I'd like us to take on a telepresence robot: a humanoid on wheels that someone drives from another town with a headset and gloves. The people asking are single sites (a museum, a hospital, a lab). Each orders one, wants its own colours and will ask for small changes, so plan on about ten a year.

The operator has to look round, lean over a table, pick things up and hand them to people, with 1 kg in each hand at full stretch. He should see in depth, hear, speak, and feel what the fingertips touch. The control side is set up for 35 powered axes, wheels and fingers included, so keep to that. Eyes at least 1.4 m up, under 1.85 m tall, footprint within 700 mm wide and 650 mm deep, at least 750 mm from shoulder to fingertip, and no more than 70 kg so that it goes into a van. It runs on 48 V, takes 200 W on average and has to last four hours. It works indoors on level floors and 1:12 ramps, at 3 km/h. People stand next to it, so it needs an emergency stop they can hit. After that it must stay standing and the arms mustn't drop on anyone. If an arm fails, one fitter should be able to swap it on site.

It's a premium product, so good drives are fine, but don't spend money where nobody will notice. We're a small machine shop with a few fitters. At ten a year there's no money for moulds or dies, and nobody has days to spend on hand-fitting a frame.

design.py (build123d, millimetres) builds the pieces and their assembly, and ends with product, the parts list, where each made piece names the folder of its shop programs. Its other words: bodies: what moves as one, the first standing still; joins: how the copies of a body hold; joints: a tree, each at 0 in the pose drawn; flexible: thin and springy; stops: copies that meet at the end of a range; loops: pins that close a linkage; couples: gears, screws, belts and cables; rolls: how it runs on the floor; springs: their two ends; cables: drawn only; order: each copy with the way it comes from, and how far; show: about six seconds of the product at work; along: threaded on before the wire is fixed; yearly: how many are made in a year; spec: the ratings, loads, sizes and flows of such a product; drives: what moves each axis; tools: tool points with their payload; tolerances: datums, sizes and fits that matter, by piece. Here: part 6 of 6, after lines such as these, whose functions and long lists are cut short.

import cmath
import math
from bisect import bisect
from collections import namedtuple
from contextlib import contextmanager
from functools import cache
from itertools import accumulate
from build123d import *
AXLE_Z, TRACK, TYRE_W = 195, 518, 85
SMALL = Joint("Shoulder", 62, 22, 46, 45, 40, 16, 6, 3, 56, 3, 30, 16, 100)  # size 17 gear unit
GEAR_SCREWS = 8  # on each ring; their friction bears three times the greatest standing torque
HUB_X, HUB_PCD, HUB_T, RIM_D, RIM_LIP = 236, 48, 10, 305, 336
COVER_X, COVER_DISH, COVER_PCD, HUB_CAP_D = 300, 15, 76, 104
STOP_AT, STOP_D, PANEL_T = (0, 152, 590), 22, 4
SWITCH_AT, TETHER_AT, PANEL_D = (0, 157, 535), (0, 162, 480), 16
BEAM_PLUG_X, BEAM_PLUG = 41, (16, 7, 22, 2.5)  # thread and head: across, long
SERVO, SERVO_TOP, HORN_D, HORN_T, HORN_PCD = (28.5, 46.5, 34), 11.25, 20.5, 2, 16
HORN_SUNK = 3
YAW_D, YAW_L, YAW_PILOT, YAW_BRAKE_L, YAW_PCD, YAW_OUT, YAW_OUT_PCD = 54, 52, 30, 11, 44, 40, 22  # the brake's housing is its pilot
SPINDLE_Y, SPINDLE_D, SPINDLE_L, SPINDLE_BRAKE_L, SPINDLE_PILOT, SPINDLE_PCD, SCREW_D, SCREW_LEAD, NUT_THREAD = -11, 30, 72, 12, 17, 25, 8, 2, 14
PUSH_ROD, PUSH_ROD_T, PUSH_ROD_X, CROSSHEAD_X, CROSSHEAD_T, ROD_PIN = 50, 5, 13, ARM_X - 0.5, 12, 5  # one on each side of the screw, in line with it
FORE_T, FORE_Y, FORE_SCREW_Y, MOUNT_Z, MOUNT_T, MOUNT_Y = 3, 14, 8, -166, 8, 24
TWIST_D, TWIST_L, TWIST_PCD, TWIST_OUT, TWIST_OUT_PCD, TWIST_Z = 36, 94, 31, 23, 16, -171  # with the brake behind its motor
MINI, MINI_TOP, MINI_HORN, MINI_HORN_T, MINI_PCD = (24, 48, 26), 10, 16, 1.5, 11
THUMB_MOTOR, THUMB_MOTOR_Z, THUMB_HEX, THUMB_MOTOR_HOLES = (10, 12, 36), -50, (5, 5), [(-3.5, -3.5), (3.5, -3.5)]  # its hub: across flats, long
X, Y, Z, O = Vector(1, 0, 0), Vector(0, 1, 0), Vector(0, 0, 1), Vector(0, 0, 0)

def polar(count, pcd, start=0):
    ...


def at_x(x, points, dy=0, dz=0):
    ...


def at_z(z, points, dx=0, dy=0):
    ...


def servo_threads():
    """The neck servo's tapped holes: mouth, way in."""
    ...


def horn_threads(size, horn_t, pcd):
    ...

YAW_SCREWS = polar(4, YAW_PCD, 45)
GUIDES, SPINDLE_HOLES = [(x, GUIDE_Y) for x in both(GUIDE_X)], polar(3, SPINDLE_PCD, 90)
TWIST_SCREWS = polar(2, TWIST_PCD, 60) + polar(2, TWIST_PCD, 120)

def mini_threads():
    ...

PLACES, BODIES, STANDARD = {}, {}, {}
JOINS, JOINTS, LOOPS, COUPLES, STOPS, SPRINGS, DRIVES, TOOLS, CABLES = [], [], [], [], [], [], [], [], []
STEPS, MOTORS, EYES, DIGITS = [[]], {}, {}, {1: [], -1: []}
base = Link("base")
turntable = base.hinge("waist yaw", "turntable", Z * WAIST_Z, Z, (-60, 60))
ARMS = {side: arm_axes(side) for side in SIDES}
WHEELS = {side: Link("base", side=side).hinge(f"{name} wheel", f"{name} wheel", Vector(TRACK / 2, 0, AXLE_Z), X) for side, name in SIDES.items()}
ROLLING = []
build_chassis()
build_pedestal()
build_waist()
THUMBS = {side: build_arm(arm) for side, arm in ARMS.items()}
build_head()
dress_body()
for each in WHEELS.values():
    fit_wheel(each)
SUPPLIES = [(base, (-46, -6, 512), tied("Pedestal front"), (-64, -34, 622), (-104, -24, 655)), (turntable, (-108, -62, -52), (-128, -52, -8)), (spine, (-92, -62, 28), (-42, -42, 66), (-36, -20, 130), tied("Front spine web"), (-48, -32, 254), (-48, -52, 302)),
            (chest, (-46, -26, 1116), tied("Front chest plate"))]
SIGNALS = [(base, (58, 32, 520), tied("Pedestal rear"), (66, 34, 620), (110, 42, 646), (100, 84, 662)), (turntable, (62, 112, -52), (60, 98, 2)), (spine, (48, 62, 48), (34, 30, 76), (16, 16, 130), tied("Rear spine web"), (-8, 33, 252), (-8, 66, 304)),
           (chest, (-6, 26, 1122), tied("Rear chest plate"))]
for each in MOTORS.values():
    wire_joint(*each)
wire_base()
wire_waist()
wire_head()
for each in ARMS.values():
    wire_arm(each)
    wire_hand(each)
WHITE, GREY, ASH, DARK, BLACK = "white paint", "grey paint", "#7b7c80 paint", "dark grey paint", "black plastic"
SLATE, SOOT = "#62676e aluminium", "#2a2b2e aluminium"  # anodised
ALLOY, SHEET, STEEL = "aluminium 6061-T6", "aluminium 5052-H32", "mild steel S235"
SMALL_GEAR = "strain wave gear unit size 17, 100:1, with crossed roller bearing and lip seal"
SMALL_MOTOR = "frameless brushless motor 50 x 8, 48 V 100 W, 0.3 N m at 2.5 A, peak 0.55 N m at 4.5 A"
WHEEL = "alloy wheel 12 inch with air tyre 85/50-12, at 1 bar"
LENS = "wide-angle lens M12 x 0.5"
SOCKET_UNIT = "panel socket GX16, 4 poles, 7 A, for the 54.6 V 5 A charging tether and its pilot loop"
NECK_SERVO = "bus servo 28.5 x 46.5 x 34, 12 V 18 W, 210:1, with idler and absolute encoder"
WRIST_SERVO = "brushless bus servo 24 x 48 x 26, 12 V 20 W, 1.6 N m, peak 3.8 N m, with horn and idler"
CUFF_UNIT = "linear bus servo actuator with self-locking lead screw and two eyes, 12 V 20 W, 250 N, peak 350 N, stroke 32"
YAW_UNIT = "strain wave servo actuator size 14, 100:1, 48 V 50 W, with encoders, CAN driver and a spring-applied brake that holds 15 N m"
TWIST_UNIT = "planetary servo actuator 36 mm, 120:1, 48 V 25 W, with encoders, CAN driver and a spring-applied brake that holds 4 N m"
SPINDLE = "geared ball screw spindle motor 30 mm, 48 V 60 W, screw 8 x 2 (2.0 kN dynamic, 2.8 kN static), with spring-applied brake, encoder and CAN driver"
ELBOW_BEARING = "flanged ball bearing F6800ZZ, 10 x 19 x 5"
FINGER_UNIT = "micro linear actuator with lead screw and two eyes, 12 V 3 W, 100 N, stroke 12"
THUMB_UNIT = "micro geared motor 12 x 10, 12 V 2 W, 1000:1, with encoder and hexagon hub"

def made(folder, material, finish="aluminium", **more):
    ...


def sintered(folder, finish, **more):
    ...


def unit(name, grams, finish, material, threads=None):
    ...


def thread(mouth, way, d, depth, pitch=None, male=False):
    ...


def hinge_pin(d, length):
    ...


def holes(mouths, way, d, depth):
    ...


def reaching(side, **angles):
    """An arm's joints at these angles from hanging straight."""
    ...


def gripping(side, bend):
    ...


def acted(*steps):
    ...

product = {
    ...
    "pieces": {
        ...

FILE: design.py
        "Front cross beam": made("front_cross_beam", ALLOY, SLATE),
        "Roll post": made("roll_post", ALLOY),
        "Buffer": unit("rubber buffer 15 x 15 with stud M4 x 10, 70 Shore A", 5, "black rubber", "rubber", [thread(O, -Z, 4, 10, male=True)]),
        "Beam plug": unit("brass blanking plug M16 x 1.5 with hexagon socket", 18, "#9c8870 brass", "brass", [thread(O, -Z, *BEAM_PLUG[:2], 1.5, True)]),
        "Idler axle": made("idler_axle", "stainless steel 304", "steel"),
        "Encoder magnet": unit("diametrally magnetised NdFeB encoder magnet 6 x 2", 0.4, "chrome", "steel"),
        "Axis encoder": unit("absolute magnetic encoder 14 bit 5 V", 9, "aluminium", "aluminium"),
        "Right spine plate": made("right_spine_plate", ALLOY),
        "Left spine plate": made("left_spine_plate", ALLOY),
        "Front spine web": made("front_spine_web", ALLOY, SOOT),
        "Rear spine web": made("rear_spine_web", ALLOY, SOOT),
        "Left chest cheek": made("left_chest_cheek", ALLOY),
        "Right chest cheek": made("right_chest_cheek", ALLOY),
        "Front chest plate": made("front_chest_plate", ALLOY, SOOT),
        "Coupler clip": unit("nylon clip for M12 cable couplers, with M3 screw foot", 1, "black plastic", "plastic"),
        "Arm coupler": unit("cable coupler M12, 4 poles, 12 A, plug and socket", 24, "black plastic", "plastic"),
        "Rear chest plate": made("rear_chest_plate", ALLOY, SOOT),
        "Shoulder plate": made("shoulder_plate", ALLOY, SOOT),
        "Shoulder housing": made("shoulder_housing", ALLOY, SOOT),
        "Shoulder stator": unit(SMALL_MOTOR, 56, "copper", "steel"),
        "Shoulder rotor shaft": made("shoulder_rotor_shaft", "steel C45", "steel"),
        "Shoulder rotor": unit(SMALL_MOTOR, 20, "steel", "steel"),
        "Shoulder gear ring": unit(SMALL_GEAR, 250, "steel", "steel"),
        "Shoulder gear output": unit(SMALL_GEAR, 175, "steel", "steel", holes(at_z(SMALL.plate + 1, polar(GEAR_SCREWS, SMALL.bolt_pcd)), -Z, SMALL.bolt, 11)),
        "Shoulder wave generator": unit(SMALL_GEAR, 35, "steel", "steel"),
        "Shoulder O-ring": {"bought": "ORING 48x1"},
        "Shoulder magnet stem": unit("ground stainless rod 3 h6 x 64.5", 4, "steel", "stainless steel"),
        "Left shoulder socket": sintered("left_shoulder_socket", DARK),
        "Shoulder yoke": made("shoulder_yoke", "aluminium 7075-T6", SOOT),
        "Arm hanger": made("arm_hanger", "aluminium 7075-T6", SOOT),
        "Arm yaw actuator": unit(YAW_UNIT, 450, "black paint", "aluminium", holes(at_z(0, YAW_SCREWS), -Z, 3, 8)),
        "Arm yaw output": unit(YAW_UNIT, 110, "steel", "steel", holes(at_z(-YAW_L - 3, polar(4, YAW_OUT_PCD, 45)), Z, 3, 8)),
        "Arm top": made("arm_top", ALLOY),
        "Guide bar": made("guide_bar", ALLOY),
        "Linear bush": unit("linear plain bush 6 x 10 x 45, steel with PTFE liner", 18, "chrome", "steel"),
        "Elbow motor": unit(SPINDLE, 250, "black paint", "steel", holes(at_z(0, SPINDLE_HOLES), Z, 3, 6)),
        "Ball screw": unit(SPINDLE, 32, "steel", "steel"),
        "Ball nut": unit(SPINDLE, 19, "steel", "steel", [thread(O, -Z, NUT_THREAD, CROSSHEAD_T, 1, True)]),
        "Crosshead": made("crosshead", ALLOY),
        "Push rod": made("push_rod", "phosphor bronze", "chrome"),
        "Guide rod": unit("hardened and ground guide rod 6 h6 x 105", 23, "chrome", "steel"),
        "Arm plate": made("arm_plate", ALLOY, SOOT),
        "Elbow cheek": made("elbow_cheek", ALLOY),
        "Bearing F6800 outer ring": unit(ELBOW_BEARING, 4, "steel", "steel"),
        "Bearing F6800 inner ring": unit(ELBOW_BEARING, 2, "steel", "steel"),
        "Cable tie": unit("nylon cable tie with M3 screw foot, drawn to 5", 0.5, "black plastic", "plastic"),
        "Twist mount": made("twist_mount", ALLOY),
        "Forearm roll actuator": unit(TWIST_UNIT, 240, "black paint", "aluminium", holes(at_z(0, TWIST_SCREWS), Z, 3, 7)),
        "Forearm roll output": unit(TWIST_UNIT, 50, "steel", "steel", holes(at_z(TWIST_Z - MOUNT_Z - MOUNT_T, polar(4, TWIST_OUT_PCD, 45)), Z, 3, 7)),
        "Forearm plate": made("forearm_plate", ALLOY),
        "Elbow block": made("elbow_block", ALLOY),
        "Elbow axle": unit("ground steel rod 10 f7 x 60", 37, "steel", "steel"),
        "Cuff frame": made("cuff_frame", ALLOY),
        "Cuff actuator": unit(CUFF_UNIT, 85, "black paint", "aluminium"),
        "Cuff rod": unit(CUFF_UNIT, 15, "steel", "steel"),
        "Wrist bush": unit("flanged polymer plain bush 4 x 5.5 x 6", 0.2, "dark grey plastic", "plastic"),
        "Wrist cross": made("wrist_cross", ALLOY),
        "Left palm": sintered("left_palm", BLACK),
        "Finger base": sintered("finger_base", BLACK),
        "Finger tip": sintered("finger_tip", BLACK),
        "Ring finger tip": sintered("ring_finger_tip", BLACK),
        "Little finger tip": sintered("little_finger_tip", BLACK),
        "Touch sensor": unit("fingertip sensor pad for force, vibration and temperature, 3.3 V", 1, "light grey rubber", "rubber"),
        "Force pad": unit("fingertip force sensor pad 7 x 12, 3.3 V", 0.3, "black rubber", "rubber"),
        "Finger link": made("finger_link", ALLOY),
        "Hinge pin 2x10": hinge_pin(2, 10),
        "Hinge pin 3x16": hinge_pin(3, 16),
        "Finger actuator": unit(FINGER_UNIT, 18, "black paint", "aluminium"),
        "Finger rod": unit(FINGER_UNIT, 3, "steel", "steel"),
        "Hinge pin 3x40": hinge_pin(3, 40),
        "Hinge pin 2x40": hinge_pin(2, 40),
        "Thumb base": sintered("thumb_base", BLACK),
        "Thumb tip": sintered("thumb_tip", BLACK),
        "Hinge pin 3x28": hinge_pin(3, 28),
        "Hinge pin 2x28": hinge_pin(2, 28),
        "Thumb motor": unit(THUMB_UNIT, 17, "steel", "steel", holes(at_x(THUMB_MOTOR[0] / 2, THUMB_MOTOR_HOLES), -X, 2, 4)),
        "Thumb shaft": unit(THUMB_UNIT, 1, "steel", "steel"),
        "Thumb axle": made("thumb_axle", "stainless steel 304", "steel"),
        "Hand board": made("hand_board", "FR4", "green board"),
        "Wrist servo": unit(WRIST_SERVO, 78, "black plastic", "aluminium", [thread(*hole, 2.5, 5) for hole in mini_threads()]),
        "Wrist servo horn": unit(WRIST_SERVO, 6, "aluminium", "aluminium", [thread(*hole, 2, MINI_HORN_T + HORN_SUNK) for hole in horn_threads(MINI, MINI_HORN_T, MINI_PCD)]),
        "Left hand back": sintered("left_hand_back", WHITE),
        "Palm pad": made("palm_pad", "rubber NBR", "black rubber"),
        "Right shoulder socket": sintered("right_shoulder_socket", DARK),
        "Right palm": sintered("right_palm", BLACK),
        "Right hand back": sintered("right_hand_back", WHITE),
        "Neck deck": made("neck_deck", ALLOY),
        "Neck servo": unit(NECK_SERVO, 72, "black plastic", "aluminium", [thread(*hole, 2.5, 5.5) for hole in servo_threads()]),
        "Neck servo horn": unit(NECK_SERVO, 10, "aluminium", "aluminium", [thread(*hole, 2, HORN_T + HORN_SUNK) for hole in horn_threads(SERVO, HORN_T, HORN_PCD)]),
        "Neck foot": made("neck_foot", ALLOY),
        "Neck plate": made("neck_plate", ALLOY),
        "Head frame": made("head_frame", SHEET, "aluminium"),
        "Neck cross": made("neck_cross", SHEET, "aluminium"),
        "Speaker": unit("speaker 28 mm 8 ohm 2 W", 12, "black plastic", "steel"),
        "Camera": unit("board camera 1920 x 1080, USB, 5 V 1 W", 14, "black plastic", "plastic", [thread(Z * 8, -Z, 12, 6, 0.5)]),
        "Left eye bezel": sintered("left_eye_bezel", BLACK),
        "Lens": unit(LENS, 24, "#857b7a aluminium", "aluminium", [thread(Z * 3, Z, 12, 8, 0.5, True)]),
        "Lens glass": unit(LENS, 4, "#2b2935 plastic", "glass"),
        "Eye stud": made("eye_stud", "brass C360", "brass"),
        "Right eye bezel": sintered("right_eye_bezel", BLACK),
        "Neck collar": sintered("neck_collar", WHITE),
        "Cuff": sintered("cuff", WHITE),
        "Cuff panel": sintered("cuff_panel", DARK),
        "Elbow cover": sintered("elbow_cover", GREY, inside=BLACK),
        "Forearm back": sintered("forearm_back", DARK),
        "Forearm shell": sintered("forearm_shell", WHITE),
        "Left upper arm back": sintered("left_upper_arm_back", GREY, inside=BLACK),
        "Left upper arm shell": sintered("left_upper_arm_shell", WHITE),
        "Right upper arm back": sintered("right_upper_arm_back", GREY, inside=BLACK),
        "Right upper arm shell": sintered("right_upper_arm_shell", WHITE),
        "Left skirt": sintered("left_skirt", WHITE),
        "Insert": {"bought": "INSERT M3x6"},
        "Right skirt": sintered("right_skirt", WHITE),
        "Lower panel": sintered("lower_panel", WHITE),
        "Rear lower panel": sintered("rear_lower_panel", WHITE),
        "Pelvis shield": sintered("pelvis_shield", WHITE),
        "Pelvis back": sintered("pelvis_back", WHITE, inside=DARK),
        "Stop button": unit("emergency stop switch 22 mm, mushroom head, two break contacts 60 V 2 A", 40, "red plastic", "plastic", [thread(O, -Z, STOP_D, 14, 1, True)]),
        "Button nut": unit("panel nut M22x1", 3, "black plastic", "plastic", [thread(O, Z, STOP_D, 4, 1)]),
        "Main switch": unit("latching push button switch 16 mm, 60 V 1 A", 14, "chrome", "brass", [thread(O, -Z, PANEL_D, 14, 1, True)]),
        "Panel nut": unit("panel nut M16x1", 5, "chrome", "brass", [thread(O, Z, PANEL_D, 4, 1)]),
        "Tether socket": unit(SOCKET_UNIT, 22, "chrome", "brass", [thread(O, -Z, PANEL_D, 16, 1, True)]),
        "Abdomen shell": sintered("abdomen_shell", WHITE),
        "Left flank panel": sintered("left_flank_panel", DARK),
        "Right flank panel": sintered("right_flank_panel", DARK),
        "Rib band": sintered("rib_band", WHITE),
        "Chest shell": sintered("chest_shell", WHITE),
        "Rib back": sintered("rib_back", GREY),
        "Chest back": sintered("chest_back", GREY),
        "Face shell": sintered("face_shell", WHITE),
        "Head back": sintered("head_back", GREY),
        "Ear": sintered("ear", BLACK),
        "Microphone": unit("electret microphone 6 x 5", 1, "aluminium", "aluminium"),
        "Rim": unit(WHEEL, 1700, "dark grey paint", "aluminium", holes(at_z(HUB_X + HUB_T - TRACK / 2, polar(3, COVER_PCD)), -Z, 4, HUB_T)),
        "Tyre": unit(WHEEL, 1900, "black rubber", "rubber"),
        "Wheel cover": sintered("wheel_cover", WHITE),
        "Hub cap": sintered("hub_cap", "#5b9bd5 paint"),
        **{piece: {"bought": size} for piece, size in STANDARD.items()},
    },
    "bodies": BODIES,
    "joins": JOINS,
    # Each dowelled frame is screwed up square, and its dowel holes are then reamed through both pieces together
    "tolerances": {"together": [[plate, edge] for plates, edges in (
        (["Turntable"], ["Waist bracket", "Roll bracket"]),
        (["Front cross beam", "Rear cross beam"], ["Cross drive side", "Cross idler side"]),
        (["Front spine web", "Rear spine web"], ["Left spine plate", "Right spine plate"]),
        (["Front chest plate", "Rear chest plate"], ["Left chest cheek", "Right chest cheek", "Shoulder plate"]),
        (["Arm plate"], ["Arm top", "Guide bar", "Elbow cheek"]),
        (["Forearm plate"], ["Elbow block"])) for plate in plates for edge in edges]},
    "joints": JOINTS,
    "loops": LOOPS,
    "stops": STOPS,
    "springs": SPRINGS,
    "couples": COUPLES,
    # With 1 kg in each hand, arms level: shoulders 16.4 N m (rated 16, peak 37), arm yaw 7.84 (7.8, 12); elbow 7.8, forearm roll 1.8, wrist pitch 1.9 and yaw 1.5, within their ratings.
    # Upright, the centre of mass of its 63 kg lies 499 high, 30 behind the axle and 140 inside the front left tipping edge. In the full bow of 35 + 20 degrees it lies 69 inside
    #   with the arms hanging, 39 with 1 kg carried in each hand, and 14 with both loaded arms level; the waist then bears 49, 72 and 89 N m (peak 123, its brake 96).
    # The rocker's spring presses the rear castor down with 114 N, which leaves 115 N on the front one and 389 N on the drive wheels, and over 200 N at the foot of a 1:12 ramp.
    #   The front castor stays down in the full lean back and up to 0.6 m/s2; the robot speeds up at 0.5 m/s2, and bows 10 degrees to climb a ramp.
    # The wheels' brakes give 92 N: they stop the robot from 1 m/s in 0.35 m (0.8 m down 1:12) and hold it on 15 %. That stop takes 67 of the 140,
    #   so it drives only with 100 in hand. In reverse, at 0.25 m/s at most, a stop takes 107 of the 121 with the rocker's give. The waist's brakes hold twice its rating, the shoulders' nearly four times, the arms' twice.
    # It is made for indoor floors and ramps: its 56 castors take joints of 4 mm, and no door sill. Tipping takes 6 J with 100 in hand, so it keeps to 0.4 m/s (5 J) on floors not known to be clear.
    "drives": DRIVES,
    "tools": TOOLS,
    "rolls": {"along": [0, -1, 0], "wheels": ROLLING},
    # 48 V: the pack (21 Ah, 45 A, with its own fuse and protection) feeds the power board while the main switch closes its switch input. The tether goes to the
    #   pack's charge port only, and its pilot loop to the wheel controller's inhibit input, so the robot charges switched off and can't drive off on its lead.
    #   The converter has a 10 A fuse (6.8 A). Two relays in series, each behind one contact of both stop buttons in series, switch four fused branches; 42 A in all:
    #   wheels 20 A (14.6): to the two-channel controller, and from it one cable to each wheel motor (phases, Hall sensors, brake)
    #   body 7.5 A (held to 6): chained through the driver boards of waist yaw, waist roll, waist pitch and chest pitch; their motors take 9 A a phase at the peak
    #   each arm 10 A (7.3): to its shoulder pitch board, chained on to shoulder roll, arm yaw, elbow and forearm roll; the last three have their own drivers
    #   The computer checks the relays for a welded contact and precharges the branches; the relays then hold themselves in, so a released button restarts nothing.
    #   At a stop the brakes of wheels, waist, chest, shoulders, arm yaw, elbows and forearm roll fall in; wrist pitch and fingers lock themselves.
    #   Wrist yaw and neck have no brake: they sink against their gears, and the fingers keep their grip.
    #   The wheel controller learns of the stop by a line of its own, the driver boards from their supply's voltage. What the drives feed back (126 W, 32 J from the wheels)
    #   goes behind the relays into the braking resistor, 333 W at 57.7 V.
    #   A driver board feeds its motor and brake by short leads, reads the output's magnet, the rotor's code disc and the axis encoder, and makes its own 5 V and 3.3 V.
    # 12 V, 25 A, from the converter: always to the computer (fuse 4 A, load 3), which feeds router, fan, cameras with their microphones (USB, 5 V) and speaker;
    #   through a third relay to the three chained neck servos (fuse 5 A, load 4.5) and to each hand board (fuse 10 A, load 5, peak 8.1), which drives five finger actuators and
    #   the thumb's motor, reads five fingertips (3.3 V stepped down, a bus each) and feeds wrist servo (fuse 6 A, peak 4.1) and cuff actuator (fuse 3.5 A, peak 2.3), by a cable each.
    # CAN: three lines, each with a terminator at both ends and the computer between: wheel controller to chest pitch, forearm to forearm, and hand to hand.
    #   Grey cables reach the wheel controller, the waist yaw board and each shoulder pitch board; from there the pairs run in the chains' sleeves.
    #   The hands' pair and the neck's serial bus enter the power board by its control plug, and go on in the 12 V cables.
    "cables": CABLES,
    "order": STEPS[0],
    "show": acted(
        (1.4, {"roll": 300, "neck yaw": -35, "neck roll": 12} | reaching(-1, pitch=35, roll=55, yaw=-45, elbow=105, twist=60, flex=25)),
        (1, {"waist yaw": -20, "waist roll": -7, "neck yaw": 20, "neck roll": -8} | reaching(-1, yaw=-5, flex=-25, tilt=15) | reaching(1, pitch=20, roll=25, yaw=0, elbow=85, twist=0, swing=85, thumb=0)),
        (1.4, {"waist yaw": 15, "waist roll": 0, "waist pitch": 18, "chest pitch": 10, "neck pitch": 20, "neck roll": 0} | reaching(1, pitch=75, roll=10, elbow=35, flex=15, tilt=0)
         | reaching(-1, pitch=15, roll=15, yaw=10, elbow=60, twist=0, flex=0, tilt=0)),
        (0.7, gripping(1, 59) | gripping(-1, 25) | reaching(1, thumb=37, flex=-10) | reaching(-1, swing=15, thumb=50)),
        (1.5, {"waist yaw": -15, "waist pitch": 0, "chest pitch": -4, "neck yaw": 0, "neck pitch": 0} | reaching(1, pitch=45, yaw=25, elbow=85, twist=-60, tilt=15))),
    "spec": {"grams": 63000,
             "size": [600, None, 1650], "volts": 48, "watts": 200, "run_hours": 4},
}
